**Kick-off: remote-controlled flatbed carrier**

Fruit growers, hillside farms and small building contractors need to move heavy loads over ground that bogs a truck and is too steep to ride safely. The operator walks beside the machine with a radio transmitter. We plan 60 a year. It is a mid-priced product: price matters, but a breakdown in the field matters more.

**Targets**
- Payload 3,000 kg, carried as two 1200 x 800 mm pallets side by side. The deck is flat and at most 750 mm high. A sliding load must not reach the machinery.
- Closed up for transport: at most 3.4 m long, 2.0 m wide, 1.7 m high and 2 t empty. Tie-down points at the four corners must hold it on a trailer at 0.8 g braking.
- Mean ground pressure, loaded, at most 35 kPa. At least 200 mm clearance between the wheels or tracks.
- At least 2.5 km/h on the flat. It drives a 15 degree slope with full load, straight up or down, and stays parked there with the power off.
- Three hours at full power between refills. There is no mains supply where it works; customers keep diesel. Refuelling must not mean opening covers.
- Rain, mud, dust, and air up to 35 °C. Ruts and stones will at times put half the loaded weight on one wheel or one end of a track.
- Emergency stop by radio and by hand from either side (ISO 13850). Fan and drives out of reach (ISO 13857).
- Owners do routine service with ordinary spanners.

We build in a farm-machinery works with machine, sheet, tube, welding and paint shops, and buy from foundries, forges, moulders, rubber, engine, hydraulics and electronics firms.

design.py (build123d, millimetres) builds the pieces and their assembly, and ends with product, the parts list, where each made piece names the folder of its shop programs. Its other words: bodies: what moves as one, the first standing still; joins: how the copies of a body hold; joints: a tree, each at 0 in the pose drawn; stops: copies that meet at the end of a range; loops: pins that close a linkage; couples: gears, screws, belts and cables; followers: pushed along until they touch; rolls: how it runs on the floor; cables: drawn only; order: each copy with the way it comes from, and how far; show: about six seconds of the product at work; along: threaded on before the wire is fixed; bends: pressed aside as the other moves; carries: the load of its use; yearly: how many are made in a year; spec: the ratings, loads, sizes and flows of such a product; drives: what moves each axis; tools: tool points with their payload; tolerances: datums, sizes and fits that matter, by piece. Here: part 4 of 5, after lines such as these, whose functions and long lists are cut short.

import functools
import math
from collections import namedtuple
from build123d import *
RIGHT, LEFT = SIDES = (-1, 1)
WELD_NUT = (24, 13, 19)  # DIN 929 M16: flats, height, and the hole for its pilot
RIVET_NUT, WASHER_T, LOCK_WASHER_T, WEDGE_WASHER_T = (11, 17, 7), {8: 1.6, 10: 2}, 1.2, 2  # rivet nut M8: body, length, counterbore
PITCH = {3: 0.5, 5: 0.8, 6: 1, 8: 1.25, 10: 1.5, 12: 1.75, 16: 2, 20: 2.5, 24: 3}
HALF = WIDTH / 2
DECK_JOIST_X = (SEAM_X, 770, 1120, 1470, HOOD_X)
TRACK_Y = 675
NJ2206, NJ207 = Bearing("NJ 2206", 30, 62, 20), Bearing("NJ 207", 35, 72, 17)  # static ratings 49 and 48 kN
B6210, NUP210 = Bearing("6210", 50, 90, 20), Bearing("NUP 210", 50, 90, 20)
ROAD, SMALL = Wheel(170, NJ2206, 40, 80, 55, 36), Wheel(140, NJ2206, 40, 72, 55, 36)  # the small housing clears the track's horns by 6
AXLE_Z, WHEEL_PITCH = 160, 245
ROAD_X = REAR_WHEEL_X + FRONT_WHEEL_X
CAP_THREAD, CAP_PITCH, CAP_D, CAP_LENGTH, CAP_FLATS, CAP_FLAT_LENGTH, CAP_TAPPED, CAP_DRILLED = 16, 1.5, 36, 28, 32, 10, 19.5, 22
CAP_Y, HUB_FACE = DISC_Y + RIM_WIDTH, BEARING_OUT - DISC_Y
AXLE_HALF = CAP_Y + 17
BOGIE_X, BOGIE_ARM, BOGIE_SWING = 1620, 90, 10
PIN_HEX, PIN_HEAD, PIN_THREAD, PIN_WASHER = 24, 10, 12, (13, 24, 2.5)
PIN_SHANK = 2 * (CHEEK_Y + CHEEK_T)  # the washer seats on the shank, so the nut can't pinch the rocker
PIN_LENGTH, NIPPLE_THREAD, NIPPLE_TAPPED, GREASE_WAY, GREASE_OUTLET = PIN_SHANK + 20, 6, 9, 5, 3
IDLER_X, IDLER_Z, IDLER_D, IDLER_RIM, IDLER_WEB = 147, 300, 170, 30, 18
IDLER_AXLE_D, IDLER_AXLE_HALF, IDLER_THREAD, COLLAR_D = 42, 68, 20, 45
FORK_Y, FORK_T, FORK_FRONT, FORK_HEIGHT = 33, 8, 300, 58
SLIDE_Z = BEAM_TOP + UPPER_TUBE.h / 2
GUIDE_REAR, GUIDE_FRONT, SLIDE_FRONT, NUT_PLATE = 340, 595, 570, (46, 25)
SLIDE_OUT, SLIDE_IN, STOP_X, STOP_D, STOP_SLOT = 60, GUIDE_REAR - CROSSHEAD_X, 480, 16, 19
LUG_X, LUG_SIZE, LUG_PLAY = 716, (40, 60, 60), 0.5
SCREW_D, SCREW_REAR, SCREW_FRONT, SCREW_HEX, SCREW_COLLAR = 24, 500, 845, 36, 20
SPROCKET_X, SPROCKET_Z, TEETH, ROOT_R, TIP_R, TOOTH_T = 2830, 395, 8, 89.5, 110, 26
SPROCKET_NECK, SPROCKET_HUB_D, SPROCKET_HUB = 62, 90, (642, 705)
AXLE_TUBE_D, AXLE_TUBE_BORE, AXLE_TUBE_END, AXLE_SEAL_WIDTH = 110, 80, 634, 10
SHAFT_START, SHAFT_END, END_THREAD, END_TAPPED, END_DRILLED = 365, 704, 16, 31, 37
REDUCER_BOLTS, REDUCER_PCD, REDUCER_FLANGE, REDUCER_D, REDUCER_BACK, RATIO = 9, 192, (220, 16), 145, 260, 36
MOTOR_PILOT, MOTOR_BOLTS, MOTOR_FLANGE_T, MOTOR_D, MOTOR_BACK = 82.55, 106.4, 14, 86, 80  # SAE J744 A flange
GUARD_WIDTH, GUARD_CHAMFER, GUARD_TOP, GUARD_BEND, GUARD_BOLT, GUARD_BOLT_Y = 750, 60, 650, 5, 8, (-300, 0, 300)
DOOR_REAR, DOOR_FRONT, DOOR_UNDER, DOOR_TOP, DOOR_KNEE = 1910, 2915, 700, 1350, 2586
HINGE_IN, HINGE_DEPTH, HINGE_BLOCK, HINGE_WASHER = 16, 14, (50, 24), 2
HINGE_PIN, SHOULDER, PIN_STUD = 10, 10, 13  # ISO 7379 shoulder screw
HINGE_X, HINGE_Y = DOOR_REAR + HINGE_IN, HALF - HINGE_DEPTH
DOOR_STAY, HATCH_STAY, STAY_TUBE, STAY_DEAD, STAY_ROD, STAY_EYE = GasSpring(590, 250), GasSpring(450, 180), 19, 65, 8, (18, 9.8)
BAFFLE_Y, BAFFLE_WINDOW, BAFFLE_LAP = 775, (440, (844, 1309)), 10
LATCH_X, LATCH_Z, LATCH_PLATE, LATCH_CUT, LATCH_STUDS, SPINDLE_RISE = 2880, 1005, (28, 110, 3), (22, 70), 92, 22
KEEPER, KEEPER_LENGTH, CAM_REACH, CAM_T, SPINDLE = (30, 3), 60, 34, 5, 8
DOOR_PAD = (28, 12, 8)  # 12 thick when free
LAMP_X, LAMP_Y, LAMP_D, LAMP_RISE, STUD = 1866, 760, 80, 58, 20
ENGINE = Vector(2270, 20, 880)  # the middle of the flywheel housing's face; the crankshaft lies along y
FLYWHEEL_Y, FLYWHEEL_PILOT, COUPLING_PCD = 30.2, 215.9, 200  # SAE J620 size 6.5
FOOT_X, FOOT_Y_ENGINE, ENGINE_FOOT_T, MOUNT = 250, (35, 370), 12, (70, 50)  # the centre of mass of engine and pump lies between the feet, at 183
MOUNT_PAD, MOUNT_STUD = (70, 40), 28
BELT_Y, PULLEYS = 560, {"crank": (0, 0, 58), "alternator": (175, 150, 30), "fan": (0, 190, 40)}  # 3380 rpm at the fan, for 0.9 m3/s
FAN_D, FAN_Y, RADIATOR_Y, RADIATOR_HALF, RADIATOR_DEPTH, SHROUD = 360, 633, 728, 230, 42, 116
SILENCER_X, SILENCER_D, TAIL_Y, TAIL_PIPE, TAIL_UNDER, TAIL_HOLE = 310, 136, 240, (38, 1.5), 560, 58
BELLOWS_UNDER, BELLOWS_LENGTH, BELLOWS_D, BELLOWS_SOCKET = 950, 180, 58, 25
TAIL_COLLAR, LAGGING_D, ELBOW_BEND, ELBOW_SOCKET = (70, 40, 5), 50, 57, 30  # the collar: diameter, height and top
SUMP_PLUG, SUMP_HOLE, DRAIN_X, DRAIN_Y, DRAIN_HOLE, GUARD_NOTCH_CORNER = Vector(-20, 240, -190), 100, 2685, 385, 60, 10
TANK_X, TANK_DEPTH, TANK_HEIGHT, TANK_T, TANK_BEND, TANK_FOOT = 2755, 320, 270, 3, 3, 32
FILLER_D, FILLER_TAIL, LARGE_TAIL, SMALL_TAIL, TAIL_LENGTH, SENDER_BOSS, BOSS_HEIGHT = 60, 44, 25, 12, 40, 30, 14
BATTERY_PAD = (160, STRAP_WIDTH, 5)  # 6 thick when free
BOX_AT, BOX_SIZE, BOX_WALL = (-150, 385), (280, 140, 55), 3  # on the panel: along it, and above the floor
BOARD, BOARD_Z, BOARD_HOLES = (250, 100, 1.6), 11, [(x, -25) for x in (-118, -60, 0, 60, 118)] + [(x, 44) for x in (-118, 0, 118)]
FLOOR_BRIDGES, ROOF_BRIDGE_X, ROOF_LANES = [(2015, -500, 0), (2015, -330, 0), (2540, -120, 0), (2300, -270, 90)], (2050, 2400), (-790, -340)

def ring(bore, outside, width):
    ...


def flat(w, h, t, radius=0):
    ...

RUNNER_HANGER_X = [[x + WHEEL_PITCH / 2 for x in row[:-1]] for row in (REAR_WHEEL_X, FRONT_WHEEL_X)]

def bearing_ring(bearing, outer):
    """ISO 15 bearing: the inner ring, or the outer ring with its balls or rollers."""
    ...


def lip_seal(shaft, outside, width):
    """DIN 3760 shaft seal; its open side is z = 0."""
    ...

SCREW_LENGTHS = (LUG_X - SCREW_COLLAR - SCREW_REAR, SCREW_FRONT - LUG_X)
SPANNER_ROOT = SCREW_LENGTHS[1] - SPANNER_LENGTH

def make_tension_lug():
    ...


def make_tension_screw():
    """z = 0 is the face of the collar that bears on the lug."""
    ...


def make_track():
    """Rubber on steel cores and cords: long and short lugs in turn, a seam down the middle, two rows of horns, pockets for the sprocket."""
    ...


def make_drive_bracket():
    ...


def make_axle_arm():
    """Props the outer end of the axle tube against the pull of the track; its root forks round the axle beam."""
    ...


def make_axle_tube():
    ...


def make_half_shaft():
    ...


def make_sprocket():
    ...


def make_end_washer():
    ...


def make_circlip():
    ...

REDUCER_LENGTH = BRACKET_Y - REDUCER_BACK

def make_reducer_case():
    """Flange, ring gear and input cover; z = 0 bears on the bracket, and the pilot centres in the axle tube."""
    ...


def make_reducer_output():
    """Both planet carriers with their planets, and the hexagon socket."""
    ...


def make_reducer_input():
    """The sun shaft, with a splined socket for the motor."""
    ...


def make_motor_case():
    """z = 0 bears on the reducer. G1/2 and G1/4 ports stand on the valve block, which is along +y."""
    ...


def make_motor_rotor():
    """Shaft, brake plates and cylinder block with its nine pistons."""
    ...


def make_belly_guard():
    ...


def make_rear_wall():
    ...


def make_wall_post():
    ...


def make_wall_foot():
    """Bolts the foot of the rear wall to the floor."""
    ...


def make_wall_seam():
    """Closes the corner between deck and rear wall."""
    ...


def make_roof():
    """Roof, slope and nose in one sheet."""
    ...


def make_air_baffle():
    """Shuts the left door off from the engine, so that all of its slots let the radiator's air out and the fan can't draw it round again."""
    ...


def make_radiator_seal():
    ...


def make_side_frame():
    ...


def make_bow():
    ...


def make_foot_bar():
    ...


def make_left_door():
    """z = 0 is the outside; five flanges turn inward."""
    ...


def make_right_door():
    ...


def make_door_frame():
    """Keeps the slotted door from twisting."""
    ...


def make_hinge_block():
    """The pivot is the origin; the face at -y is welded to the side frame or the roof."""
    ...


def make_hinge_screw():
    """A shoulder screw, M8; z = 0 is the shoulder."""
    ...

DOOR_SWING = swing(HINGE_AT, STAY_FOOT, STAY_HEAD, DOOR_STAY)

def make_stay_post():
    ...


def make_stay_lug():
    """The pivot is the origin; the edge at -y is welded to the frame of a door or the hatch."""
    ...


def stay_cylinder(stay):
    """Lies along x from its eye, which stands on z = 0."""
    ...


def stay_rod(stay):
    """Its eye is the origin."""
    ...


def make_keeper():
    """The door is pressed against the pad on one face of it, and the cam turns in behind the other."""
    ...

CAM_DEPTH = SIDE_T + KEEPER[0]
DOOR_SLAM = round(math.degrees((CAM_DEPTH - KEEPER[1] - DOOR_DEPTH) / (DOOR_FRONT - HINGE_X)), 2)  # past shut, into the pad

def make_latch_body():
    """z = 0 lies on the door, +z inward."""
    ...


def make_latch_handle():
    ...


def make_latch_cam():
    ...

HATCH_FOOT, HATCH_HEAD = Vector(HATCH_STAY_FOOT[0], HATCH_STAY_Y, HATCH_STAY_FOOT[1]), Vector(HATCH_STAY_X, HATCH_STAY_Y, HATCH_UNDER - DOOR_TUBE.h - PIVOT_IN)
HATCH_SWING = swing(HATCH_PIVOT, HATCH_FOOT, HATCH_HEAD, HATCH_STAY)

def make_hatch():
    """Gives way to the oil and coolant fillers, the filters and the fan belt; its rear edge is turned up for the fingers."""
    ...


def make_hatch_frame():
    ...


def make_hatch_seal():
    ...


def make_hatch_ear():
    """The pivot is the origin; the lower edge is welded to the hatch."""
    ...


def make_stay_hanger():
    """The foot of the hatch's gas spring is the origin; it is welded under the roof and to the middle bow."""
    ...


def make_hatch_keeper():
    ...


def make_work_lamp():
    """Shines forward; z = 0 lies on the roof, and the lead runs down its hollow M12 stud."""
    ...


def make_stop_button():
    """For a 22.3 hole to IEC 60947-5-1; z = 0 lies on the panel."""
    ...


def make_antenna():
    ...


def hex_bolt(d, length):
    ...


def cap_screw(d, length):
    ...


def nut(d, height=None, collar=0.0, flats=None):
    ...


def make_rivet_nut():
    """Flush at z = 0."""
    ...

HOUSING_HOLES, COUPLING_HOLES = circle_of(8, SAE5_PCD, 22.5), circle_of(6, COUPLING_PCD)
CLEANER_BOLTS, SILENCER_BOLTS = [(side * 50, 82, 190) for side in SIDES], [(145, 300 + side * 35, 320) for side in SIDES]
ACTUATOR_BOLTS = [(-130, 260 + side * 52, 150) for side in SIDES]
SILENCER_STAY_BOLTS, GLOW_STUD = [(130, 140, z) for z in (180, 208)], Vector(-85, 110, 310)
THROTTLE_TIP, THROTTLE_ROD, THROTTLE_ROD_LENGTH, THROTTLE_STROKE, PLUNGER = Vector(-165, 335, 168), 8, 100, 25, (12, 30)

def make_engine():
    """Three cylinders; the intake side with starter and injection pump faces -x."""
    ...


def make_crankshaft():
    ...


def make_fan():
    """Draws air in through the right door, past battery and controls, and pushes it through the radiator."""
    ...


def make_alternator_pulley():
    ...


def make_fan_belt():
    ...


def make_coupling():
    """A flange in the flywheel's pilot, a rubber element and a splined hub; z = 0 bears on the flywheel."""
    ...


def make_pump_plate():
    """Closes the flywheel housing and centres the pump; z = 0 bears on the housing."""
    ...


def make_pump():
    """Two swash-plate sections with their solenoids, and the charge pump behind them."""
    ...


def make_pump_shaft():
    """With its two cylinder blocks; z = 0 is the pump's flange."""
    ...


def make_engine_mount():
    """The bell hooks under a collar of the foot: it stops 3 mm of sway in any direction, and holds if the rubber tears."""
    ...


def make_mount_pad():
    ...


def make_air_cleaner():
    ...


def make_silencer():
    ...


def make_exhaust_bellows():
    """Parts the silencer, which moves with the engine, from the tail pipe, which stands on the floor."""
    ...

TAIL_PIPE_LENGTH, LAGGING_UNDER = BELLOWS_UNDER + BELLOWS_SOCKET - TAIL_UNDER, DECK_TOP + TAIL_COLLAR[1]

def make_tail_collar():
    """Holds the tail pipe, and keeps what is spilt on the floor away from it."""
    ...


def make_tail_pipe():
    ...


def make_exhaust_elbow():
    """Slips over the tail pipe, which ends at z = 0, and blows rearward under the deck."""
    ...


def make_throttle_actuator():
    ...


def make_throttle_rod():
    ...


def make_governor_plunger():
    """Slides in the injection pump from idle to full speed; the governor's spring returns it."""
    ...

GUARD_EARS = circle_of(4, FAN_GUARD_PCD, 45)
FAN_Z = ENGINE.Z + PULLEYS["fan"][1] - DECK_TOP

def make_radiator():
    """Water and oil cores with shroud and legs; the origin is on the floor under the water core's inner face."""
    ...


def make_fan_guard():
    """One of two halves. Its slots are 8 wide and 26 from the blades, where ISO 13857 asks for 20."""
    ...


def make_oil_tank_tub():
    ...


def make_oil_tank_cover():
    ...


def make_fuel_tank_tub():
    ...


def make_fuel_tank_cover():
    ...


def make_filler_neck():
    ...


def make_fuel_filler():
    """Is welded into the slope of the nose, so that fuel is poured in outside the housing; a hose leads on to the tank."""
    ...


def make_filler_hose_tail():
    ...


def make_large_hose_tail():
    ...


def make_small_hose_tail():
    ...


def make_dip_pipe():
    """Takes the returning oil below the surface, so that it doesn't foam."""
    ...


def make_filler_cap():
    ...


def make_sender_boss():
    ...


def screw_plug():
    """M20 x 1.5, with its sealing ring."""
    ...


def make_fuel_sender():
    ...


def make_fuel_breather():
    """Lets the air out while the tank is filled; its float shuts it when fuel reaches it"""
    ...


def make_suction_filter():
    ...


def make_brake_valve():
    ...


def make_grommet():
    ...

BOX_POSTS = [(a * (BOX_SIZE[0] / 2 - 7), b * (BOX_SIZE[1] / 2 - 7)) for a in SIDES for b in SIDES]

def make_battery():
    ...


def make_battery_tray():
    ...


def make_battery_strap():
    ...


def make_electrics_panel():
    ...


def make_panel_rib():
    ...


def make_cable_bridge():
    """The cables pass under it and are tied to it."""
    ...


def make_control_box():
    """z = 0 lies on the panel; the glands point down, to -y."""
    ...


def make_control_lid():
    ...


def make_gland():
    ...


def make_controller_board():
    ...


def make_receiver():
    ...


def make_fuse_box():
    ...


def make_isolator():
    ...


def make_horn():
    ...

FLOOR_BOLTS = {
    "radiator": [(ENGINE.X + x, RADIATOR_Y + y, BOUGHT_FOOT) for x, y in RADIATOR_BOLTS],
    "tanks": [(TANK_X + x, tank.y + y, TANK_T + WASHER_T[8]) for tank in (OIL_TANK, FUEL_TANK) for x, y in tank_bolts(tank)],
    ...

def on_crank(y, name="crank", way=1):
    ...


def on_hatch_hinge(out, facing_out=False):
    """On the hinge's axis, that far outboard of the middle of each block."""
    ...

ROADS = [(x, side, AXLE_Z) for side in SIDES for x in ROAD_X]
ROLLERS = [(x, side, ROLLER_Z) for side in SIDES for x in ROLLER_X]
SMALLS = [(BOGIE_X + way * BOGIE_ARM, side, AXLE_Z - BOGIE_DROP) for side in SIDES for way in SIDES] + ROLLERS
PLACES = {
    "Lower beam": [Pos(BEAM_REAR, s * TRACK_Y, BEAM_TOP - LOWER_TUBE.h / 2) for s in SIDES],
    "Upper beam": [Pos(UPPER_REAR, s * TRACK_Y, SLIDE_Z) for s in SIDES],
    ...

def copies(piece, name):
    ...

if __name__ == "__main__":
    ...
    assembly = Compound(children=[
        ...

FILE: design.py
        *copies(nut(STOP_D, WELD_NUT[1], flats=WELD_NUT[0]), "Slide stop nut"),  # Slide stop nut
        *copies(cap_screw(STOP_D, 25), "Slide stop screw"),  # Slide stop screw
        *copies(make_tension_lug(), "Tension lug"),  # Tension lug
        *copies(make_tension_screw(), "Tension screw"),  # Tension screw
        *copies(nut(SCREW_D), "Lock nut"),  # Lock nut

        *copies(make_track(), "Track"),  # Track
        *copies(make_drive_bracket(), "Drive bracket"),  # Drive bracket
        *copies(make_axle_arm(), "Axle arm"),  # Axle arm
        *copies(make_axle_tube(), "Axle tube"),  # Axle tube
        *copies(make_half_shaft(), "Half shaft"),  # Half shaft
        *copies(bearing_ring(B6210, outer=True), "Shaft bearing outer ring"),  # Shaft bearing outer ring
        *copies(bearing_ring(B6210, outer=False), "Shaft bearing inner ring"),  # Shaft bearing inner ring
        *copies(bearing_ring(NUP210, outer=True), "Sprocket bearing outer ring"),  # Sprocket bearing outer ring
        *copies(bearing_ring(NUP210, outer=False), "Sprocket bearing inner ring"),  # Sprocket bearing inner ring
        *copies(make_circlip(), "Circlip"),  # Circlip
        *copies(lip_seal(SPROCKET_NECK, B6210.outside, AXLE_SEAL_WIDTH), "Shaft seal"),  # Shaft seal
        *copies(make_sprocket(), "Sprocket"),  # Sprocket
        *copies(make_end_washer(), "End washer"),  # End washer
        *copies(hex_bolt(END_THREAD, 35), "Sprocket bolt, thread lock"),  # Sprocket bolt, thread lock
        *copies(make_reducer_case(), "Reducer case"),  # Reducer case
        *copies(make_reducer_output(), "Reducer output"),  # Reducer output
        *copies(make_reducer_input(), "Reducer input"),  # Reducer input
        *copies(cap_screw(12, 30), "Reducer screw"),  # Reducer screw
        *copies(make_motor_case(), "Travel motor"),  # Travel motor
        *copies(make_motor_rotor(), "Motor rotor"),  # Motor rotor
        *copies(cap_screw(10, 30), "Motor screw"),  # Motor screw
        *copies(make_belly_guard(), "Belly guard"),  # Belly guard
        *copies(make_rivet_nut(), "Rivet nut"),  # Rivet nut
        *copies(ring(8.4, 16, WASHER_T[8]), "Guard washer"),  # Guard washer
        *copies(hex_bolt(GUARD_BOLT, 25), "Guard bolt, thread lock"),  # Guard bolt, thread lock
        *copies(make_rear_wall(), "Rear wall"),  # Rear wall
        *copies(make_wall_post(), "Wall post"),  # Wall post
        *copies(make_wall_foot(), "Wall foot"),  # Wall foot
        *copies(make_wall_seam(), "Wall seam"),  # Wall seam
        *copies(make_roof(), "Roof"),  # Roof
        *copies(make_side_frame(), "Side frame"),  # Side frame
        *copies(make_bow(), "Bow"),  # Bow
        *copies(make_foot_bar(), "Foot bar"),  # Foot bar
        *copies(make_hatch(), "Hatch"),  # Hatch
        *copies(make_hatch_frame(), "Hatch frame"),  # Hatch frame
        *copies(make_hatch_seal(), "Hatch seal"),  # Hatch seal
        *copies(make_hatch_ear(), "Hatch ear"),  # Hatch ear
        *copies(make_hatch_keeper(), "Hatch keeper"),  # Hatch keeper
        *copies(make_stay_hanger(), "Stay hanger"),  # Stay hanger
        *copies(stay_cylinder(HATCH_STAY), "Hatch stay cylinder"),  # Hatch stay cylinder
        *copies(stay_rod(HATCH_STAY), "Hatch stay rod"),  # Hatch stay rod
        *copies(make_air_baffle(), "Air baffle"),  # Air baffle
        *copies(ring(10.5, 20, WASHER_T[10]), "Housing washer"),  # Housing washer
        *copies(hex_bolt(10, 16), "Housing bolt, thread lock"),  # Housing bolt, thread lock
        *copies(make_right_door(), "Right door"),  # Right door
        *copies(make_left_door(), "Left door"),  # Left door
        *copies(make_door_frame(), "Door frame"),  # Door frame
        *copies(make_hinge_block(), "Hinge block"),  # Hinge block
        *copies(make_stay_lug(), "Stay lug"),  # Stay lug
        *copies(make_stay_post(), "Stay post"),  # Stay post
        *copies(stay_cylinder(DOOR_STAY), "Stay cylinder"),  # Stay cylinder
        *copies(stay_rod(DOOR_STAY), "Stay rod"),  # Stay rod
        *copies(make_hinge_screw(), "Stay screw"),  # Stay screw
        *copies(flat(*DOOR_PAD), "Door pad"),  # Door pad
        *copies(make_hinge_screw(), "Hinge screw"),  # Hinge screw
        *copies(ring(10.5, 20, HINGE_WASHER), "Hinge washer"),  # Hinge washer
        *copies(make_keeper(), "Keeper"),  # Keeper
        *copies(make_latch_body(), "Latch body"),  # Latch body
        *copies(make_latch_handle(), "Latch handle"),  # Latch handle
        *copies(nut(5, collar=1.5), "Latch nut"),  # Latch nut
        *copies(make_latch_cam(), "Latch cam"),  # Latch cam
        *copies(ring(5.3, 15, 1.2), "Cam washer"),  # Cam washer
        *copies(cap_screw(5, 12), "Cam screw"),  # Cam screw
        *copies(make_work_lamp(), "Work lamp"),  # Work lamp
        *copies(make_antenna(), "Antenna"),  # Antenna
        *copies(nut(12, collar=3.6), "Stud nut"),  # Stud nut
        *copies(make_stop_button(), "Stop button"),  # Stop button
        *copies(nut(22, height=6, flats=27), "Button nut"),  # Button nut
        *copies(make_mount_pad(), "Mount pad"),  # Mount pad
        *copies(make_engine_mount(), "Engine mount"),  # Engine mount
        *copies(nut(12, collar=3.6), "Mount nut"),  # Mount nut
        *copies(make_engine(), "Engine"),  # Engine
        *copies(make_crankshaft(), "Crankshaft"),  # Crankshaft
        *copies(make_fan(), "Fan"),  # Fan
        *copies(make_alternator_pulley(), "Alternator pulley"),  # Alternator pulley
        *copies(make_governor_plunger(), "Governor plunger"),  # Governor plunger
        *copies(make_fan_belt(), "Fan belt"),  # Fan belt
        *copies(make_coupling(), "Coupling"),  # Coupling
        *copies(cap_screw(8, 20), "Coupling screw"),  # Coupling screw
        *copies(make_pump_plate(), "Pump plate"),  # Pump plate
        *copies(cap_screw(10, 30), "Plate screw"),  # Plate screw
        *copies(make_pump(), "Pump"),  # Pump
        *copies(make_pump_shaft(), "Pump shaft"),  # Pump shaft
        *copies(cap_screw(12, 30), "Pump screw"),  # Pump screw
        *copies(make_air_cleaner(), "Air cleaner"),  # Air cleaner
        *copies(make_silencer(), "Silencer"),  # Silencer
        *copies(make_tail_pipe(), "Tail pipe"),  # Tail pipe
        *copies(make_tail_collar(), "Tail collar"),  # Tail collar
        *copies(make_exhaust_bellows(), "Exhaust bellows"),  # Exhaust bellows
        *copies(ring(TAIL_PIPE[0], LAGGING_D, BELLOWS_UNDER - LAGGING_UNDER), "Exhaust lagging"),  # Exhaust lagging
        *copies(make_exhaust_elbow(), "Exhaust elbow"),  # Exhaust elbow
        *copies(ring(8.7, 13.5, WEDGE_WASHER_T), "Exhaust washer"),  # Exhaust washer
        *copies(hex_bolt(8, 16), "Exhaust bolt"),  # Exhaust bolt
        *copies(make_throttle_actuator(), "Throttle actuator"),  # Throttle actuator
        *copies(make_throttle_rod(), "Throttle rod"),  # Throttle rod
        *copies(hex_bolt(8, 12), "Engine bolt, thread lock"),  # Engine bolt, thread lock
        *copies(make_radiator(), "Radiator"),  # Radiator
        *copies(make_radiator_seal(), "Radiator seal"),  # Radiator seal
        *copies(make_fan_guard(), "Fan guard"),  # Fan guard
        *copies(ring(5.1, 9.2, LOCK_WASHER_T), "Spring lock washer"),  # Spring lock washer
        *copies(cap_screw(5, 12), "Fan guard screw"),  # Fan guard screw
        *copies(make_oil_tank_tub(), "Oil tank tub"),  # Oil tank tub
        *copies(make_oil_tank_cover(), "Oil tank cover"),  # Oil tank cover
        *copies(make_fuel_tank_tub(), "Fuel tank tub"),  # Fuel tank tub
        *copies(make_fuel_tank_cover(), "Fuel tank cover"),  # Fuel tank cover
        *copies(make_filler_neck(), "Filler neck"),  # Filler neck
        *copies(make_fuel_filler(), "Fuel filler"),  # Fuel filler
        *copies(make_filler_hose_tail(), "Filler hose tail"),  # Filler hose tail
        *copies(make_filler_cap(), "Filler cap"),  # Filler cap
        *copies(make_large_hose_tail(), "Large hose tail"),  # Large hose tail
        *copies(make_small_hose_tail(), "Small hose tail"),  # Small hose tail
        *copies(make_sender_boss(), "Sender boss"),  # Sender boss
        *copies(make_dip_pipe(), "Dip pipe"),  # Dip pipe
        *copies(screw_plug(), "Sight glass"),  # Sight glass
        *copies(screw_plug(), "Drain plug"),  # Drain plug
        *copies(make_fuel_sender(), "Fuel sender"),  # Fuel sender
        *copies(make_fuel_breather(), "Fuel breather"),  # Fuel breather
        *copies(make_suction_filter(), "Suction filter"),  # Suction filter
        *copies(make_brake_valve(), "Brake valve"),  # Brake valve
        *copies(make_grommet(), "Grommet"),  # Grommet
        *copies(make_battery(), "Battery"),  # Battery
        *copies(flat(*BATTERY_PAD), "Battery pad"),  # Battery pad
        *copies(make_battery_tray(), "Battery tray"),  # Battery tray
        *copies(make_battery_strap(), "Battery strap"),  # Battery strap
        *copies(make_rivet_nut(), "Floor nut"),  # Floor nut
        *copies(ring(8.4, 16, WASHER_T[8]), "Floor washer"),  # Floor washer
        *copies(hex_bolt(8, 20), "Floor bolt, thread lock"),  # Floor bolt, thread lock
        *copies(make_cable_bridge(), "Cable bridge"),  # Cable bridge
        *copies(make_electrics_panel(), "Electrics panel"),  # Electrics panel
        *copies(make_panel_rib(), "Panel rib"),  # Panel rib
        *copies(make_control_box(), "Control box"),  # Control box
        *copies(make_control_lid(), "Control box lid"),  # Control box lid
        *copies(make_gland(), "Cable gland"),  # Cable gland
        *copies(nut(12, height=2.8, flats=15), "Gland nut"),  # Gland nut
        *copies(make_controller_board(), "Controller board"),  # Controller board
        *copies(cap_screw(3, 6), "Board screw"),  # Board screw
        *copies(cap_screw(5, 12), "Lid screw"),  # Lid screw
        *copies(ring(5.1, 9.2, LOCK_WASHER_T), "Panel washer"),  # Panel washer
        *copies(cap_screw(5, 12), "Panel screw"),  # Panel screw
        *copies(make_receiver(), "Radio receiver"),  # Radio receiver
        *copies(make_fuse_box(), "Fuse box"),  # Fuse box
        *copies(make_isolator(), "Battery isolator"),  # Battery isolator
        *copies(make_horn(), "Horn"),  # Horn
    ])


# ---------------------------------------------------------------- the product

def every(*names):
    return [f"{name}-{k + 1}" for name in names for k in range(len(PLACES[name]))]


def some(name, numbers):
    return [f"{name}-{k}" for k in numbers]


def sided(side, *names):
    """The copies on one side."""
    return [f"{name}-{k + 1}" for name in names for k, place in enumerate(PLACES[name]) if place.position.Y * side > 0]


def at_door(side, *names):
    """Of the fittings that doors and hatch share, those of one door."""
    return [f"{name}-{k + 1}" for name in names for k, place in enumerate(PLACES[name]) if place.position.Y * side > BAFFLE_Y]


def at_hatch(*names):
    return [copy for copy in every(*names) if copy not in at_door(RIGHT, *names) + at_door(LEFT, *names)]


def facing(way, *names):
    """Of pieces that come in pairs about a track's middle plane, those toward -y or +y."""
    return [copy for name in names for copy in every(name)[way > 0::2]]


def pair(k, *names):
    """Both copies at wheel k, counted from 0."""
    return [f"{name}-{2 * k + j}" for name in names for j in (1, 2)]


def made(folder, material, finish, **more):
    return {"folder": folder, "material": material, "finish": finish, **more}


def bought(name, finish, grams, **more):
    return {"bought": name, "finish": finish, "grams": grams, **more}


def bearing(size, grams):
    return bought(f"deep groove ball bearing {size.name}-2RS C3, {size.bore}x{size.outside}x{size.width}", "steel", grams, material=BEARING_STEEL)


def roller_bearing(size, grams):
    return bought(f"cylindrical roller bearing {size.name}, {size.bore}x{size.outside}x{size.width}, grease packed", "steel", grams, material=BEARING_STEEL)


def seal(size, grams):
    return bought(f"radial shaft seal DIN 3760 AS {size}", "black rubber", grams, material="rubber NBR")


def thread(male, d, start, end, pitch=None):
    return {"male": male, "d": d, "pitch": pitch or PITCH[d], "from": list(start), "to": list(end)}


def tapped(d, mouths, depth):
    return [thread(False, d, at, Vector(at) + depth) for at in mouths]


def axle_threads(d, start, end, pitch=None):
    return [thread(True, d, (0, 0, way * start), (0, 0, way * end), pitch) for way in SIDES]


def rivet_nut(grip):
    return bought(f"steel rivet nut M8, knurled, flush head, grip {grip}", ZINC, 5, threads=[thread(False, 8, (0, 0, -RIVET_NUT[2]), (0, 0, -RIVET_NUT[1]))])


S355, S235, DC01, C45 = "structural steel S355", "mild steel S235", "steel DC01", "steel C45"
CRMO, IRON, BEARING_STEEL = "alloy steel 42CrMo4", "ductile iron", "bearing steel 100Cr6"
BLACK, ORANGE, GREY, OILED, ZINC = "#1b1c1e paint", "#ffa53a paint", "#77736f paint", "blackened steel", "zinc steel"
REDUCER = "two-stage planetary reducer 36:1, 2500 N m"
MOTOR = "hydraulic axial piston motor 18 cm3, 26 MPa, 72 N m, with 80 N m spring brake and speed encoder"
DIESEL = "water-cooled diesel engine 22 kW at 2400 rpm, SAE 5, with 12 V starter, glow plugs, 40 A alternator and fan"
TANDEM = "tandem variable piston pump 2 x 21 cm3, 26 MPa, SAE B, 12 V proportional control, with charge pump"
THROTTLE = "electric linear throttle actuator 12 V 2 A, 25 mm, 60 N, with potentiometer"
LATCH = "cabinet handle latch 28x110 with key lock"  # the locked doors and hatch guard the fan belt
GAS_SPRING, HATCH_SPRING = (f"gas spring 8/19, 250 N, stroke {stay.stroke}, {stay.open} long, eye ends" for stay in (DOOR_STAY, HATCH_STAY))
WEDGE_WASHER = "wedge lock washer DIN 25201 M8, A4"
SHOULDER_SCREW = bought("shoulder screw ISO 7379 10x10, M8", ZINC, 20, threads=[thread(True, 8, (0, 0, 0), (0, 0, -PIN_STUD))])
PLUG_THREADS = [thread(True, 20, (0, 0, 0), (0, 0, -BOSS_HEIGHT), 1.5)]
FILLER_THREADS = [thread(True, FILLER_D, (0, 0, TAIL_LENGTH - 18), (0, 0, TAIL_LENGTH), 2)]
SCREW_THREADS = [thread(True, SCREW_D, (0, 0, -SCREW_COLLAR - SCREW_LENGTHS[0]), (0, 0, -SCREW_COLLAR - 20)), thread(True, SCREW_D, (0, 0, LUG_SIZE[0] - 6), (0, 0, SPANNER_ROOT))]
MOUNT_THREADS = [thread(True, 12, (0, 0, 0), (0, 0, -MOUNT_STUD)), thread(True, 12, (0, 0, MOUNT[1]), (0, 0, MOUNT[1] + MOUNT_STUD))]
ENGINE_THREADS = tapped(10, [(x, 0, z) for x, z in HOUSING_HOLES], (0, 20, 0)) + tapped(8, CLEANER_BOLTS + SILENCER_BOLTS, (0, 0, -14)) + tapped(8, ACTUATOR_BOLTS, (14, 0, 0))
ENGINE_THREADS += tapped(8, SILENCER_STAY_BOLTS, (-14, 0, 0)) + [thread(False, 20, SUMP_PLUG, SUMP_PLUG + (0, 0, BOSS_HEIGHT + 4), 1.5)]
SHROUD_THREADS = tapped(5, [(x, -SHROUD, FAN_Z + z) for x, z in GUARD_EARS], (0, 12, 0))
BOX_THREADS = tapped(5, [(x, y, BOX_SIZE[2]) for x, y in BOX_POSTS], (0, 0, -12)) + tapped(3, [(x, y, BOARD_Z) for x, y in BOARD_HOLES], (0, 0, -7))

# The hub caps, and all screws that have neither lock washer nor lock nut, are set with medium-strength thread lock
pieces = {
    "Lower beam": made("lower_beam", S355, BLACK),
    "Upper beam": made("upper_beam", S355, BLACK),
    "Beam cap": made("beam_cap", S355, BLACK),
    "Lower beam cap": made("lower_beam_cap", S355, BLACK),
    "Rail cap": made("rail_cap", S355, BLACK),
    "Upright cap": made("upright_cap", S355, BLACK),
    "Rear cross member": made("rear_cross_member", S355, BLACK),
    "Middle cross member": made("middle_cross_member", S355, BLACK),
    "Front cross member": made("front_cross_member", S355, BLACK),
    "Axle beam": made("axle_beam", S355, BLACK),
    "Upright": made("upright", S355, BLACK),
    "Rear post": made("rear_post", S355, BLACK),
    "Middle post": made("middle_post", S355, BLACK),
    "Front post": made("front_post", S355, BLACK),
    "Rail": made("rail", S355, BLACK),
    "Deck side tube": made("deck_side_tube", S235, BLACK),
    "Deck rear tube": made("deck_rear_tube", S235, BLACK),
    "Sill": made("sill", S235, ORANGE),
    "Front tube": made("front_tube", S235, ORANGE),
    "Joist": made("joist", S235, BLACK),
    "Rear deck plate": made("rear_deck_plate", S235, BLACK),
    "Main deck plate": made("main_deck_plate", S235, BLACK),
    "Engine floor": made("engine_floor", S235, BLACK),
    "Lashing eye": made("lashing_eye", S355, GREY),
    "Corner bracket": made("corner_bracket", S235, GREY),
    "Wheel hanger": made("wheel_hanger", S355, BLACK),
    "Roller stand": made("roller_stand", S355, BLACK),
    "Rear runner": made("rear_runner", S355, BLACK),
    "Front runner": made("front_runner", S355, BLACK),
    "Runner hanger": made("runner_hanger", S355, BLACK),
    "Track skid": made("track_skid", S355, BLACK),
    "Wheel housing": made("wheel_housing", S355, BLACK),
    "Wheel axle": made("wheel_axle", CRMO, OILED, threads=axle_threads(CAP_THREAD, CAP_Y, AXLE_HALF, CAP_PITCH)),
    "Wheel bearing outer ring": roller_bearing(NJ2206, 180),
    "Wheel bearing inner ring": roller_bearing(NJ2206, 80),
    "Wheel seal": seal("40x62x7", 18),
    "Road wheel": made("road_wheel", IRON, BLACK),
    "Small housing": made("small_housing", S355, BLACK),
    "Small bearing outer ring": roller_bearing(NJ2206, 180),
    "Small bearing inner ring": roller_bearing(NJ2206, 80),
    "Small seal": seal("40x62x7", 18),
    "Small wheel": made("small_wheel", IRON, BLACK),
    "Hub cap": made("hub_cap", C45, BLACK, threads=[thread(False, CAP_THREAD, (0, 0, 0), (0, 0, CAP_TAPPED), CAP_PITCH)]),
    "Bogie rocker": made("bogie_rocker", S355, BLACK),
    "Pivot boss": made("pivot_boss", S355, BLACK),
    "Bogie bush": bought("self-lubricating bronze bush ISO 4379 20x24x20", "bronze", 24, material="phosphor bronze"),
    "Bogie cheek": made("bogie_cheek", S355, BLACK),
    "Bogie pin": made("bogie_pin", C45, ZINC, threads=[thread(True, PIN_THREAD, (0, 0, PIN_SHANK + 2 * PITCH[PIN_THREAD]), (0, 0, PIN_LENGTH)),
                                                       thread(False, NIPPLE_THREAD, (0, 0, -PIN_HEAD), (0, 0, NIPPLE_TAPPED - PIN_HEAD))]),
    "Grease nipple": bought("grease nipple DIN 71412 A M6x1", ZINC, 3, threads=[thread(True, NIPPLE_THREAD, (0, 0, 0), (0, 0, -5.5))]),
    "Bogie washer": {"bought": "ISO7089 M12"},
    "Bogie nut": {"bought": "ISO7040 M12"},
    "Idler": made("idler", "cast steel", BLACK),
    "Idler axle": made("idler_axle", C45, OILED, threads=axle_threads(IDLER_THREAD, FORK_Y + FORK_T - 2, IDLER_AXLE_HALF)),
    "Idler bearing outer ring": roller_bearing(NJ207, 210),
    "Idler bearing inner ring": roller_bearing(NJ207, 100),
    "Idler seal": seal("45x72x7", 26),
    "Idler collar": made("idler_collar", C45, OILED),
    "Idler nut": {"bought": "ISO7040 M20", "finish": "blackened steel"},
    "Fork plate": made("fork_plate", S355, BLACK),
    "Crosshead": made("crosshead", S355, BLACK),
    "Slide tube": made("slide_tube", S355, BLACK),
    "Slide nut": made("slide_nut", S355, BLACK, threads=[thread(False, SCREW_D, (0, 0, 0), (0, 0, NUT_PLATE[1]))]),
    "Slide guide": made("slide_guide", S355, BLACK),
    "Slide stop nut": bought("hexagon weld nut DIN 929 M16", BLACK, 29, material=S235, threads=[thread(False, STOP_D, (0, 0, 0), (0, 0, WELD_NUT[1]))]),
    "Slide stop screw": {"bought": "ISO4762 M16x25", "finish": "blackened steel"},
    "Tension lug": made("tension_lug", S355, BLACK),
    "Tension screw": made("tension_screw", C45, OILED, threads=SCREW_THREADS),
    "Lock nut": {"bought": "ISO4032 M24", "finish": "blackened steel"},
    "Track": bought("rubber track 350x86x72 with steel cores and cords", "black rubber", 120000, material="rubber NR"),
    "Drive bracket": made("drive_bracket", S355, BLACK),
    "Axle arm": made("axle_arm", S355, BLACK),
    "Axle tube": made("axle_tube", S355, BLACK),
    "Half shaft": made("half_shaft", CRMO, OILED),
    "Shaft bearing outer ring": bearing(B6210, 300),
    "Shaft bearing inner ring": bearing(B6210, 160),
    "Sprocket bearing outer ring": roller_bearing(NUP210, 340),
    "Sprocket bearing inner ring": roller_bearing(NUP210, 170),
    "Circlip": bought("circlip DIN 471 50x2", OILED, 10, material="spring steel", flexible=True),
    "Shaft seal": seal("62x90x10", 50),
    "Sprocket": made("sprocket", CRMO, BLACK),
    "End washer": made("end_washer", S355, BLACK),
    "Sprocket bolt, thread lock": {"bought": "ISO4017 M16x35", "finish": "blackened steel"},
    "Reducer case": bought(REDUCER, BLACK, 14000, material=IRON, threads=tapped(10, [(s * MOTOR_BOLTS / 2, 0, -REDUCER_LENGTH) for s in SIDES], (0, 0, 20))),
    "Reducer output": bought(REDUCER, "steel", 6500),
    "Reducer input": bought(REDUCER, "steel", 300),
    "Reducer screw": {"bought": "ISO4762 M12x30"},
    "Travel motor": bought(MOTOR, BLACK, 8000, material=IRON),
    "Motor rotor": bought(MOTOR, "steel", 1700),
    "Motor screw": {"bought": "ISO4762 M10x30"},
    "Belly guard": made("belly_guard", S235, BLACK),
    "Rivet nut": rivet_nut("3 to 5.5"),
    "Guard washer": {"bought": "ISO7089 M8"},
    "Guard bolt, thread lock": {"bought": "ISO4017 M8x25"},
    "Rear wall": made("rear_wall", DC01, ORANGE),
    "Wall post": made("wall_post", S235, ORANGE),
    "Wall foot": made("wall_foot", S235, ORANGE),
    "Wall seam": bought("self-adhesive rubber corner strip 10x10, 1700 long", "black rubber", 130, material="rubber EPDM"),
    "Roof": made("roof", DC01, ORANGE),
    "Side frame": made("side_frame", DC01, ORANGE),
    "Bow": made("bow", S235, ORANGE),
    "Foot bar": made("foot_bar", S235, ORANGE),
    "Hatch": made("hatch", DC01, ORANGE),
    "Hatch frame": made("hatch_frame", S235, ORANGE),
    "Hatch seal": bought("self-adhesive soft foam strip 10x6", "black rubber", 20, material="foam"),
    "Hatch ear": made("hatch_ear", S235, ORANGE),
    "Hatch keeper": made("hatch_keeper", S235, ORANGE),
    "Stay hanger": made("stay_hanger", S235, ORANGE),
    "Hatch stay cylinder": bought(HATCH_SPRING, BLACK, 180),
    "Hatch stay rod": bought(HATCH_SPRING, "chrome", 100),
    "Air baffle": made("air_baffle", DC01, ORANGE),
    "Housing washer": {"bought": "ISO7089 M10"},
    "Housing bolt, thread lock": {"bought": "ISO4017 M10x16"},
    "Right door": made("right_door", DC01, ORANGE),
    "Left door": made("left_door", DC01, ORANGE),
    "Door frame": made("door_frame", S235, ORANGE),
    "Hinge block": made("hinge_block", S235, ORANGE),
    "Stay lug": made("stay_lug", S235, ORANGE),
    "Stay post": made("stay_post", S235, ORANGE),
    "Stay cylinder": bought(GAS_SPRING, BLACK, 230),
    "Stay rod": bought(GAS_SPRING, "chrome", 130),
    "Stay screw": SHOULDER_SCREW,
    "Door pad": bought("self-adhesive foam pad 28x12x12", "black rubber", 1, material="foam"),
    "Hinge screw": SHOULDER_SCREW,
    "Hinge washer": {"bought": "NYLON M10", "finish": "black plastic"},
    "Keeper": made("keeper", S235, ORANGE),
    "Latch body": bought(LATCH, "chrome", 140, material="zinc", threads=[thread(True, 5, (0, s * LATCH_STUDS / 2, 0), (0, s * LATCH_STUDS / 2, 11)) for s in SIDES]),
    "Latch handle": bought(LATCH, "chrome", 70, material="zinc", threads=tapped(5, [(0, 0, CAM_DEPTH + CAM_T - 0.3)], (0, 0, -14))),
    "Latch nut": {"bought": "ISO7040 M5"},
    "Latch cam": made("latch_cam", S355, ZINC),
    "Cam washer": bought("large washer ISO 7093 M5", ZINC, 1.5),
    "Cam screw": {"bought": "ISO4762 M5x12"},
    "Work lamp": bought("LED work lamp 12 V 18 W, IP67", "black plastic", 420, threads=[thread(True, 12, (0, 0, 0), (0, 0, -STUD))]),
    "Antenna": bought("stub antenna 2.4 GHz, M12 stud", "black plastic", 60, threads=[thread(True, 12, (0, 0, 0), (0, 0, -STUD))]),
    "Stud nut": {"bought": "ISO7040 M12"},
    "Stop button": bought("emergency stop button 22 mm, NC 10 A, IP65", "red plastic", 70, threads=[thread(True, 22, (0, 0, 0), (0, 0, -14), 1.5)]),
    "Button nut": bought("panel nut M22x1.5", "black plastic", 3, threads=[thread(False, 22, (0, 0, 0), (0, 0, 6), 1.5)]),
    "Mount pad": made("mount_pad", S235, BLACK),
    "Engine mount": bought("captive rubber-metal bell mount 70x50 with stops at 3 mm, M12 studs", "black rubber", 560, threads=MOUNT_THREADS),
    "Mount nut": {"bought": "ISO7040 M12"},
    "Engine": bought(DIESEL, "#4f6f8a paint", 128000, material="cast iron", threads=ENGINE_THREADS),
    "Crankshaft": bought(DIESEL, "steel", 34000, threads=tapped(8, [(x, y, FLYWHEEL_Y) for x, y in COUPLING_HOLES], (0, 0, 18))),
    "Fan": bought(DIESEL, "white plastic", 1800),
    "Alternator pulley": bought(DIESEL, ZINC, 500),
    "Governor plunger": bought(DIESEL, "steel", 25),
    "Fan belt": bought("V-belt A 13x8", "black rubber", 100, material="rubber CR"),
    "Coupling": bought("flexible flywheel coupling SAE 6.5, 13-tooth hub, 250 N m", "dark grey paint", 2600),
    "Coupling screw": {"bought": "ISO4762 M8x20"},
    "Pump plate": made("pump_plate", S355, BLACK),
    "Plate screw": {"bought": "ISO4762 M10x30"},
    "Pump": bought(TANDEM, "grey paint", 30000, material=IRON),
    "Pump shaft": bought(TANDEM, "steel", 5500),
    "Pump screw": {"bought": "ISO4762 M12x30"},
    "Air cleaner": bought("dry air cleaner 5 inch with foot", "black plastic", 1600),
    "Silencer": bought("exhaust silencer 136x330 with insulating jacket, flange and stay", "steel", 5200, material=S235),
    "Tail pipe": made("tail_pipe", "stainless steel 304", "stainless steel"),
    "Tail collar": made("tail_collar", S235, BLACK),
    "Exhaust bellows": bought("stainless exhaust bellows 38x180 with insulating sleeve, and a band clamp at each end", "stainless steel", 420),
    "Exhaust lagging": bought("glass-fibre exhaust sleeve 38x6, tied with stainless wire", "light grey plastic", 100),
    "Exhaust elbow": bought("exhaust elbow 90 degrees, 38 mm, with band clamp", "stainless steel", 240),
    "Exhaust washer": bought(WEDGE_WASHER, "stainless steel", 1.2),
    "Exhaust bolt": {"bought": "ISO4017 M8x16", "finish": "stainless steel"},
    "Throttle actuator": bought(THROTTLE, "black plastic", 760),
    "Throttle rod": bought(THROTTLE, "stainless steel", 40),
    "Engine bolt, thread lock": {"bought": "ISO4017 M8x12"},
    "Radiator": bought("radiator and oil cooler 460x485 with shroud and legs", "aluminium", 15000, material="aluminium 3003-H14", threads=SHROUD_THREADS),
    "Radiator seal": bought("self-adhesive soft foam strip 10x7", "black rubber", 15, material="foam"),
    "Fan guard": made("fan_guard", DC01, BLACK),
    "Spring lock washer": bought("spring lock washer DIN 128 A5", ZINC, 0.4),
    "Fan guard screw": {"bought": "ISO4762 M5x12"},
    "Oil tank tub": made("oil_tank_tub", S235, BLACK),
    "Oil tank cover": made("oil_tank_cover", S235, BLACK),
    "Fuel tank tub": made("fuel_tank_tub", S235, BLACK),
    "Fuel tank cover": made("fuel_tank_cover", S235, BLACK),
    "Filler neck": made("filler_neck", S235, BLACK, threads=FILLER_THREADS),
    "Fuel filler": made("fuel_filler", S235, ORANGE, threads=FILLER_THREADS),
    "Filler hose tail": made("filler_hose_tail", S235, BLACK),
    "Filler cap": bought("vented filler cap M60x2", "red plastic", 60, threads=[thread(False, FILLER_D, (0, 0, -16), (0, 0, 0), 2)]),
    "Large hose tail": made("large_hose_tail", S235, BLACK),
    "Small hose tail": made("small_hose_tail", S235, BLACK),
    "Sender boss": made("sender_boss", S235, BLACK, threads=[thread(False, 20, (0, 0, -TANK_T), (0, 0, BOSS_HEIGHT), 1.5)]),
    "Dip pipe": made("dip_pipe", S235, "steel"),
    "Sight glass": bought("oil sight glass M20x1.5 with seal", "brass", 45, threads=PLUG_THREADS),
    "Drain plug": bought("screw plug DIN 910 M20x1.5 with copper ring", ZINC, 70, threads=PLUG_THREADS),
    "Fuel sender": bought("fuel level sender 260 mm, M20x1.5", "stainless steel", 220, threads=PLUG_THREADS),
    "Fuel breather": bought("fuel tank breather M20x1.5, 8 mm bore, with float and roll-over shut-off and seal", "brass", 110, threads=PLUG_THREADS),
    "Suction filter": bought("hydraulic suction filter 10 um with shut-off cock and temperature sender", "white paint", 2100),
    "Brake valve": bought("3/2 solenoid brake valve 12 V 1.3 A with pressure switch", ZINC, 2200),
    "Grommet": bought("open grommet for a 100 mm hole", "black rubber", 25, material="rubber NBR"),
    "Battery": bought("lead-acid starter battery 12 V 80 Ah", "black plastic", 20000),
    "Battery pad": bought("self-adhesive rubber pad 160x40x6", "black rubber", 45, material="rubber EPDM"),
    "Battery tray": made("battery_tray", S235, BLACK),
    "Battery strap": made("battery_strap", S235, BLACK),
    "Floor nut": rivet_nut("3 to 5.5"),
    "Floor washer": {"bought": "ISO7089 M8"},
    "Floor bolt, thread lock": {"bought": "ISO4017 M8x20"},
    "Cable bridge": made("cable_bridge", S235, BLACK),
    "Electrics panel": made("electrics_panel", S235, BLACK),
    "Panel rib": made("panel_rib", S235, BLACK),
    "Control box": bought("die-cast enclosure 280x140x55, IP67, vented", "light grey paint", 750, material="aluminium A380", threads=BOX_THREADS),
    "Control box lid": bought("enclosure lid 280x140 with gasket", "light grey paint", 400, material="aluminium A380"),
    "Cable gland": {"bought": "GLAND M12"},
    "Gland nut": bought("gland lock nut M12x1.5", "brass", 2, threads=[thread(False, 12, (0, 0, 0), (0, 0, 2.8), 1.5)]),
    "Controller board": made("controller_board", "FR4", "green plastic"),
    "Board screw": {"bought": "ISO4762 M3x6"},
    "Lid screw": {"bought": "ISO4762 M5x12"},
    "Panel washer": bought("spring lock washer DIN 128 A5", ZINC, 0.4),
    "Panel screw": {"bought": "ISO4762 M5x12"},
    "Radio receiver": bought("two-way radio remote receiver 2.4 GHz 12 V with 10 A stop relay, external antenna", "yellow plastic", 450),
    "Fuse box": bought("fuse and relay box 12 V: 80 A main fuse, 60 A charging fuse, branch fuses of 40, 30, 10, 7.5 and 7.5 A, starter, glow, horn and lamp relays",
                       "black plastic", 700),
    "Battery isolator": bought("battery isolator switch 12 V 250 A", "red plastic", 300),
    "Horn": bought("horn 12 V 3 A", "black plastic", 250),
}

UP, DOWN, FORE, AFT, TO_LEFT, TO_RIGHT = [0, 0, 1], [0, 0, -1], [1, 0, 0], [-1, 0, 0], [0, 1, 0], [0, -1, 0]
NAME = {RIGHT: "right", LEFT: "left"}
LATCH_TURNING = ("Latch handle", "Latch cam", "Cam washer", "Cam screw")
bodies, joints, joins, couples, stops, loops, drives = {"chassis": []}, [], [], [], [], [], []
rolling = {}  # degrees that each free wheel turns for 1 mm of travel


def hinge(name, on, copies, at, axis=TO_LEFT, **more):
    bodies[name] = copies
    joints.append({"name": name, "type": "hinge", "on": on, "moves": name, "at": list(at), "axis": axis, **more})


def join(how, first, second):
    """Joins copies one to one; a single copy is joined to all of the others."""
    first, second = ([copies] if isinstance(copies, str) else copies for copies in (first, second))
    count = max(len(first), len(second))
    joins.extend([first[k * len(first) // count], second[k * len(second) // count], how] for k in range(count))


def gas_stay(name, held, cylinder, rod, foot, head, axis, stay, opened):
    """A gas spring between the chassis and a door or the hatch, which it stops when it is fully out."""
    shut, across_eye = (head - foot).length, Vector(*map(abs, axis)) * STAY_EYE[1] / 2
    hinge(name, "chassis", [cylinder], foot, axis)
    bodies[f"{name} rod"] = [rod]
    joints.append({"name": f"{name} rod", "type": "slide", "on": name, "moves": f"{name} rod", "at": list(foot + across_eye), "axis": list((head - foot).normalized()),
                   "range": [stay.open - stay.stroke - shut, stay.open - shut]})
    loops.append({"between": [f"{name} rod", held], "at": list(head), "axis": [abs(c) for c in axis]})
    stops.append({"joint": held, "at": opened, "between": [rod, cylinder]})


def twin_wheel(name, on, kind, disc_name, k, caps, station, wheel):
    """Runs free on the track."""
    x, side, z = station
    hinge(name, on, [f"Wheel axle-{caps + 1}", *pair(k, disc_name, f"{kind} bearing inner ring"), *pair(caps, "Hub cap")], (x, side * TRACK_Y, z))
    rolling[name] = math.degrees(2 / wheel.d)

for k, s in enumerate(SIDES):
    side, n, y = NAME[s], k + 1, s * TRACK_Y
    axis_at = (SPROCKET_X, y, SPROCKET_Z)
    hinge(f"{side} sprocket", "chassis", sided(s, "Sprocket", "Half shaft", "Shaft bearing inner ring", "Sprocket bearing inner ring", "Circlip", "End washer",
                                               "Sprocket bolt, thread lock", "Reducer output"), axis_at)
    hinge(f"{side} motor", "chassis", sided(s, "Motor rotor", "Reducer input"), (SPROCKET_X, s * REDUCER_BACK, SPROCKET_Z))
    couples.append({"follows": f"{side} motor", "drive": f"{side} sprocket", "ratio": RATIO, "between": [f"Reducer input-{n}", f"Reducer output-{n}"], "unit": True})
    # 18 cm3 x 26 MPa x 36 x 0.85 / 2 pi = 2280 N m; 50 L/min give 75 rpm, or 3.1 km/h
    drives.append({"joint": f"{side} sprocket", "by": [f"Travel motor-{n}", f"Motor rotor-{n}"], "rated": 1100, "peak": 2200, "speed": 450, "brake": True})

    hinge(f"{side} bogie", "chassis", [*sided(s, "Bogie rocker", "Pivot boss", "Bogie bush"), *pair(k, "Small housing"), *pair(2 * k, "Small bearing outer ring", "Small seal"),
                                      *pair(2 * k + 1, "Small bearing outer ring", "Small seal")], (BOGIE_X, y, AXLE_Z), range=[-BOGIE_SWING, BOGIE_SWING], holds_by="load")
    stops += [{"joint": f"{side} bogie", "at": way * BOGIE_SWING, "between": [f"Bogie rocker-{n}", f"Lower beam-{n}"]} for way in SIDES]

    bodies[f"{side} slide"] = sided(s, "Slide tube", "Slide nut", "Crosshead", "Fork plate", "Idler axle", "Idler bearing inner ring", "Idler collar", "Idler nut")
    joints.append({"name": f"{side} slide", "type": "slide", "on": "chassis", "moves": f"{side} slide", "at": [GUIDE_REAR, y, SLIDE_Z], "axis": FORE, "range": [-SLIDE_OUT, SLIDE_IN]})
    turns = 360 / PITCH[SCREW_D]
    hinge(f"{side} tension screw", "chassis", [f"Tension screw-{n}"], (LUG_X, y, SLIDE_Z), AFT, range=[-SLIDE_OUT * turns, SLIDE_IN * turns],
          after={f"{side} lock nut": 90}, holds_by=[f"Lock nut-{n}", f"Tension lug-{n}"])
    bodies[f"{side} lock nut"] = [f"Lock nut-{n}"]
    joints.append({"name": f"{side} lock nut", "type": "screw", "on": f"{side} tension screw", "moves": f"{side} lock nut", "at": [LUG_X + LUG_SIZE[0], y, SLIDE_Z], "axis": FORE,
                   "pitch": PITCH[SCREW_D], "range": [0, (SCREW_FRONT - LUG_X - LUG_SIZE[0]) * turns], "comes_out": True})
    couples.append({"follows": f"{side} slide", "drive": f"{side} tension screw", "ratio": 1 / turns, "between": [f"Slide nut-{n}", f"Tension screw-{n}"]})
    stops += [{"joint": f"{side} slide", "at": SLIDE_IN, "between": [f"Crosshead-{n}", f"Slide guide-{n}"]},
              {"joint": f"{side} slide", "at": -SLIDE_OUT, "between": [f"Slide tube-{n}", f"Slide stop screw-{n}"]}]
    hinge(f"{side} idler", f"{side} slide", sided(s, "Idler", "Idler bearing outer ring", "Idler seal"), (IDLER_X, y, IDLER_Z))
    couples.append({"follows": f"{side} idler", "drive": f"{side} sprocket", "between": [f"Idler-{n}", f"Sprocket-{n}"], "belt": f"Track-{n}"})

    door = f"{side.capitalize()} door-1"
    hinge(f"{side} door", "chassis", [door, *at_door(s, "Door frame", "Stay lug", "Latch body", "Latch nut"), f"Stay screw-{n + 2}"], (HINGE_X, s * HINGE_Y, DOOR_UNDER), [0, 0, s],
          range=[-DOOR_SLAM, DOOR_SWING], after={f"{side} latch": 90}, holds_by=[f"Latch cam-{n}", f"Keeper-{n}"])
    foot, head = PLACES["Stay cylinder"][k].position, PLACES["Stay rod"][k].position
    gas_stay(f"{side} stay", f"{side} door", f"Stay cylinder-{n}", f"Stay rod-{n}", foot, head, [0, 0, s], DOOR_STAY, DOOR_SWING)
    hinge(f"{side} latch", f"{side} door", at_door(s, *LATCH_TURNING), (LATCH_X, s * HALF, LATCH_Z + SPINDLE_RISE), range=[0, 90],
          holds_by=[f"Latch handle-{n}", f"Latch body-{n}"])
    stops.append({"joint": f"{side} door", "at": -DOOR_SLAM, "between": [door, f"Keeper-{n}"]})

hinge("hatch", "chassis", [*every("Hatch", "Hatch frame", "Hatch ear"), *at_hatch("Stay lug", "Latch body", "Latch nut"), "Stay screw-6"], on_hatch_hinge(0)[0].position,
      range=[0, HATCH_SWING], after={"hatch latch": 90}, holds_by=["Latch cam-3", "Hatch keeper-1"])
gas_stay("hatch stay", "hatch", "Hatch stay cylinder-1", "Hatch stay rod-1", HATCH_FOOT, HATCH_HEAD, TO_LEFT, HATCH_STAY, HATCH_SWING)
hinge("hatch latch", "hatch", at_hatch(*LATCH_TURNING), PLACES["Latch handle"][-1].position, UP, range=[0, 90], holds_by=["Latch handle-3", "Latch body-3"])
stops.append({"joint": "hatch", "at": 0, "between": ["Hatch-1", "Hatch seal-1"]})

for k, station in enumerate(ROADS):
    twin_wheel(f"{NAME[station[1]]} road wheel {k % len(ROAD_X) + 1}", "chassis", "Wheel", "Road wheel", k, k, station, ROAD)
for k, station in enumerate(SMALLS):
    side, on_bogie = NAME[station[1]], station not in ROLLERS
    twin_wheel(f"{side} {'bogie wheel' if on_bogie else 'top roller'} {k % 2 + 1}", f"{side} bogie" if on_bogie else "chassis", "Small", "Small wheel", k, len(ROADS) + k, station, SMALL)

for name, piece in (("throttle", "Throttle rod-1"), ("governor", "Governor plunger-1")):
    bodies[name] = [piece]
    joints.append({"name": name, "type": "slide", "on": "chassis", "moves": name, "at": list(ENGINE + THROTTLE_TIP), "axis": TO_LEFT, "range": [0, THROTTLE_STROKE]})
followers = [{"joint": "governor", "between": ["Governor plunger-1", "Throttle rod-1"], "toward": -1}]
drives.append({"joint": "throttle", "by": ["Throttle actuator-1", "Throttle rod-1"], "rated": 40, "peak": 60, "speed": 50})
stops += [{"joint": "throttle", "at": 0, "between": ["Throttle rod-1", "Throttle actuator-1"]}, {"joint": "governor", "at": THROTTLE_STROKE, "between": ["Governor plunger-1", "Engine-1"]}]
hinge("crankshaft", "chassis", every("Crankshaft", "Coupling", "Coupling screw", "Pump shaft"), ENGINE, TO_RIGHT)
for name, piece in (("fan", "Fan-1"), ("alternator", "Alternator pulley-1")):
    hinge(name, "chassis", [piece], on_crank(BELT_Y, name).position, TO_RIGHT)
    couples.append({"follows": name, "drive": "crankshaft", "between": [piece, "Crankshaft-1"], "belt": "Fan belt-1"})

# Frame, slides, tanks and housing are MAG welded; the bearing seats in wheel housings and axle tubes are bored afterwards
for part in ("Upper beam", "Slide guide", "Tension lug", "Wheel hanger", "Runner hanger", "Bogie cheek", "Lower beam cap"):
    join("weld", every(part), every("Lower beam"))
for part in ("Roller stand", "Upright", "Beam cap"):
    join("weld", every(part), every("Upper beam"))
join("weld", every("Wheel housing"), every("Wheel hanger"))
join("weld", some("Small housing", range(1, 5)), every("Bogie rocker"))
join("weld", every("Pivot boss"), every("Bogie rocker"))
join("weld", some("Track skid", (1, 2)), "Rear cross member-1")
join("weld", some("Track skid", (3, 4)), every("Upright cap"))
join("weld", some("Small housing", range(5, 9)), every("Roller stand"))
for s in SIDES:
    hangers, rear = sided(s, "Runner hanger"), len(RUNNER_HANGER_X[0])
    join("weld", hangers[:rear], sided(s, "Rear runner"))
    join("weld", hangers[rear:], sided(s, "Front runner"))
    join("weld", some("Middle cross member", (1, 2)) + every("Front cross member"), sided(s, "Upper beam"))
    join("weld", "Middle cross member-3", sided(s, "Lower beam", "Tension lug"))
    join("weld", sided(s, "Middle post"), some("Middle cross member", (1, 2)))
    join("weld", sided(s, "Rear post", "Middle post", "Front post", "Drive bracket", "Rail cap") + every("Joist", "Deck rear tube", "Front tube"), sided(s, "Rail"))
    join("weld", every("Joist")[:len(DECK_JOIST_X)] + every("Deck rear tube", "Rear deck plate", "Main deck plate"), sided(s, "Deck side tube"))
    join("weld", every("Joist")[len(DECK_JOIST_X):] + every("Front tube", "Engine floor") + sided(s, "Deck side tube"), sided(s, "Sill"))
    join("weld", at_door(s, "Hinge block", "Keeper", "Foot bar") + every("Roof"), sided(s, "Side frame"))
    join("weld", some("Bow", (3, 4)) + every("Wall foot") + sided(s, "Stay post") + at_door(s, "Hinge block")[:1], sided(s, "Foot bar"))
join("weld", every("Door frame"), every("Right door", "Left door"))
join("weld", every("Stay lug"), every("Door frame", "Hatch frame"))
join("weld", every("Hatch frame", "Hatch ear"), "Hatch-1")
join("weld", at_hatch("Hinge block") + every("Hatch keeper", "Stay hanger", "Fuel filler"), "Roof-1")
join("weld", "Stay hanger-1", "Bow-2")
join("weld", "Wall foot-1", "Bow-3")
for holder in ("Bow-1", "Bow-3", "Rear wall-1"):
    join("weld", every("Wall post"), holder)
join("weld", ["Rear wall-1", "Roof-1", "Foot bar-2"], "Air baffle-1")
join("weld", every("Cable bridge")[len(FLOOR_BRIDGES):], "Roof-1")
join("weld", every("Slide stop nut"), every("Slide guide"))
join("weld", every("Panel rib"), "Electrics panel-1")
join("weld", every("Slide guide", "Rear post"), "Rear cross member-1")
join("weld", every("Front post"), "Front cross member-1")
join("weld", every("Upright cap"), every("Upright"))
join("weld", every("Upright", "Drive bracket", "Axle arm"), "Axle beam-1")
join("weld", every("Axle tube"), every("Drive bracket"))
join("weld", every("Axle tube"), every("Axle arm"))
join("weld", every("Corner bracket"), every("Deck side tube", "Sill"))
join("weld", every("Lashing eye"), every("Corner bracket"))
join("weld", "Rear deck plate-1", ["Deck rear tube-1", "Joist-1"])
join("weld", every("Joist")[:len(DECK_JOIST_X)], "Main deck plate-1")
join("weld", every("Joist")[len(DECK_JOIST_X) - 1:] + every("Mount pad", "Battery tray", "Tail collar", "Front tube") + every("Cable bridge")[:len(FLOOR_BRIDGES)], "Engine floor-1")
join("weld", every("Crosshead", "Slide nut"), every("Slide tube") * 2)
join("weld", every("Fork plate"), every("Crosshead"))
join("weld", some("Bow", (1, 3)) + every("Roof"), "Rear wall-1")
join("weld", some("Bow", (2, 4)), "Roof-1")
join("weld", ["Oil tank tub-1", "Filler neck-1", "Large hose tail-2", "Small hose tail-1", "Dip pipe-1"], "Oil tank cover-1")
join("weld", ["Fuel tank tub-1", "Filler hose tail-1", *some("Sender boss", (4, 5))], "Fuel tank cover-1")
join("weld", ["Large hose tail-1", *some("Sender boss", (1, 2))], "Oil tank tub-1")
join("weld", [*some("Small hose tail", (2, 3)), "Sender boss-3"], "Fuel tank tub-1")
join("weld", "Tail pipe-1", "Tail collar-1")
for kind in ("Wheel", "Small"):
    join("press", every(f"{kind} bearing outer ring"), every(f"{kind} housing"))
    join("press", every(f"{kind} seal"), every(f"{kind} housing"))
join("press", every("Wheel bearing inner ring", "Small bearing inner ring"), every("Wheel axle"))
join("press", every("Idler bearing outer ring"), every("Idler"))
join("press", every("Idler seal"), every("Idler"))
join("press", every("Idler bearing inner ring"), every("Idler axle"))
join("press", every("Shaft bearing outer ring", "Sprocket bearing outer ring", "Shaft seal"), every("Axle tube") * 3)
join("press", every("Shaft bearing inner ring", "Sprocket bearing inner ring"), every("Half shaft") * 2)
join("press", every("Bogie bush"), every("Pivot boss"))
join("crimp", every("Rivet nut"), every("Axle beam", "Front tube"))
join("crimp", every("Floor nut"), "Engine floor-1")
join("clamp", "Exhaust elbow-1", "Tail pipe-1")
join("clamp", "Exhaust bellows-1", ["Tail pipe-1", "Silencer-1"])
join("tie", "Exhaust lagging-1", "Tail pipe-1")
join("glue", "Battery pad-1", "Battery strap-1")
join("glue", every("Door pad"), every("Keeper"))
join("glue", every("Hatch seal", "Radiator seal", "Wall seam"), every("Roof", "Radiator", "Rear wall"))
join("snap", every("Circlip"), every("Half shaft"))
join("snap", every("Grommet"), "Engine floor-1")


def put(copies, way=None, travel=60, **more):
    step = {"put": [copies] if isinstance(copies, str) else copies, **more}
    return {**step, "from": list(way), "travel": travel} if way else step


def group(name, *steps):
    return {"group": name, "steps": list(steps)}


def outward(s):
    return [0, s, 0]


def from_both_sides(travel, *names):
    return [put(facing(way, *names), outward(way), travel) for way in SIDES]


def floor_bolts(name):
    first = sum(len(FLOOR_BOLTS[other]) for other in list(FLOOR_BOLTS)[:list(FLOOR_BOLTS).index(name)])
    return put(every("Floor bolt, thread lock")[first:first + len(FLOOR_BOLTS[name])], UP, 20)


def track_frame(s):
    own = lambda *names: sided(s, *names)
    return group(f"{NAME[s]} track frame", put(own("Lower beam")), put(own("Upper beam", "Slide guide", "Tension lug"), UP), put(own("Roller stand", "Upright", "Beam cap"), UP),
                 put(own("Small housing")[2:] + own("Upright cap"), UP), put(own("Wheel hanger", "Runner hanger", "Bogie cheek"), DOWN), put(own("Wheel housing"), DOWN),
                 put(own("Rear runner", "Front runner"), DOWN), put(own("Lower beam cap"), FORE), put(own("Slide stop nut"), outward(-s)))


def side_units(s):
    """The pieces of one side that are put together on the bench."""
    own, side, k = lambda *names: sided(s, *names), NAME[s], int(s == LEFT)
    both_ends = lambda travel, *names: [put([f"{name}-{2 * k + j}" for name in names], outward(way), travel) for j, way in zip((1, 2), SIDES)]
    return [group(f"{side} rocker", put(own("Bogie rocker")), put(own("Pivot boss") + pair(k, "Small housing"), outward(s), 70), *both_ends(30, "Bogie bush")),
            put(f"@{side} rocker", DOWN, 100), put(own("Bogie pin"), outward(s), 110), put(own("Bogie washer"), outward(-s), 30), put(own("Bogie nut"), outward(-s), 30),
            put(own("Grease nipple"), outward(s), 15), put(own("Tension screw"), AFT, 520), put(own("Lock nut"), FORE, 95),
            group(f"{side} fork", put(own("Slide tube")), put(own("Slide nut"), FORE), put(own("Crosshead"), AFT), put(own("Fork plate"), AFT)),
            put(f"@{side} fork", AFT, 340), put(own("Slide stop screw"), outward(-s), 35),
            group(f"{side} idler", put(own("Idler")), put(own("Idler axle"), outward(s), 100), *both_ends(70, "Idler bearing outer ring", "Idler bearing inner ring"),
                  *both_ends(50, "Idler seal"), *both_ends(50, "Idler collar")),
            put(f"@{side} idler", AFT, 120), *both_ends(30, "Idler nut")]


def axle_housing(s):
    """Is welded, faced and bored on the bench."""
    own = lambda name: sided(s, name)
    return group(f"{NAME[s]} axle housing", put(own("Axle tube")), put(own("Drive bracket"), outward(-s)), put(own("Axle arm"), outward(s), 110))


def final_drive(s):
    own, out, inward = lambda *names: sided(s, *names), outward(s), outward(-s)
    return [put(own("Half shaft"), out, 290), put(own("Sprocket bearing outer ring", "Sprocket bearing inner ring"), out, 110),
            put(own("Shaft bearing outer ring", "Shaft bearing inner ring"), inward, 125), put(own("Circlip"), inward, 105),
            put(own("Shaft seal"), out, 90), put(own("Sprocket"), out, 90), put(own("End washer"), out, 10), put(own("Sprocket bolt, thread lock"), out, 45),
            put(own("Reducer case", "Reducer output", "Reducer input"), inward, 65), put(own("Reducer screw"), path=[[0, -s * 175, 0], [400, 0, 0]]),
            put(own("Travel motor", "Motor rotor"), inward, 45), put(own("Motor screw"), inward, 40)]
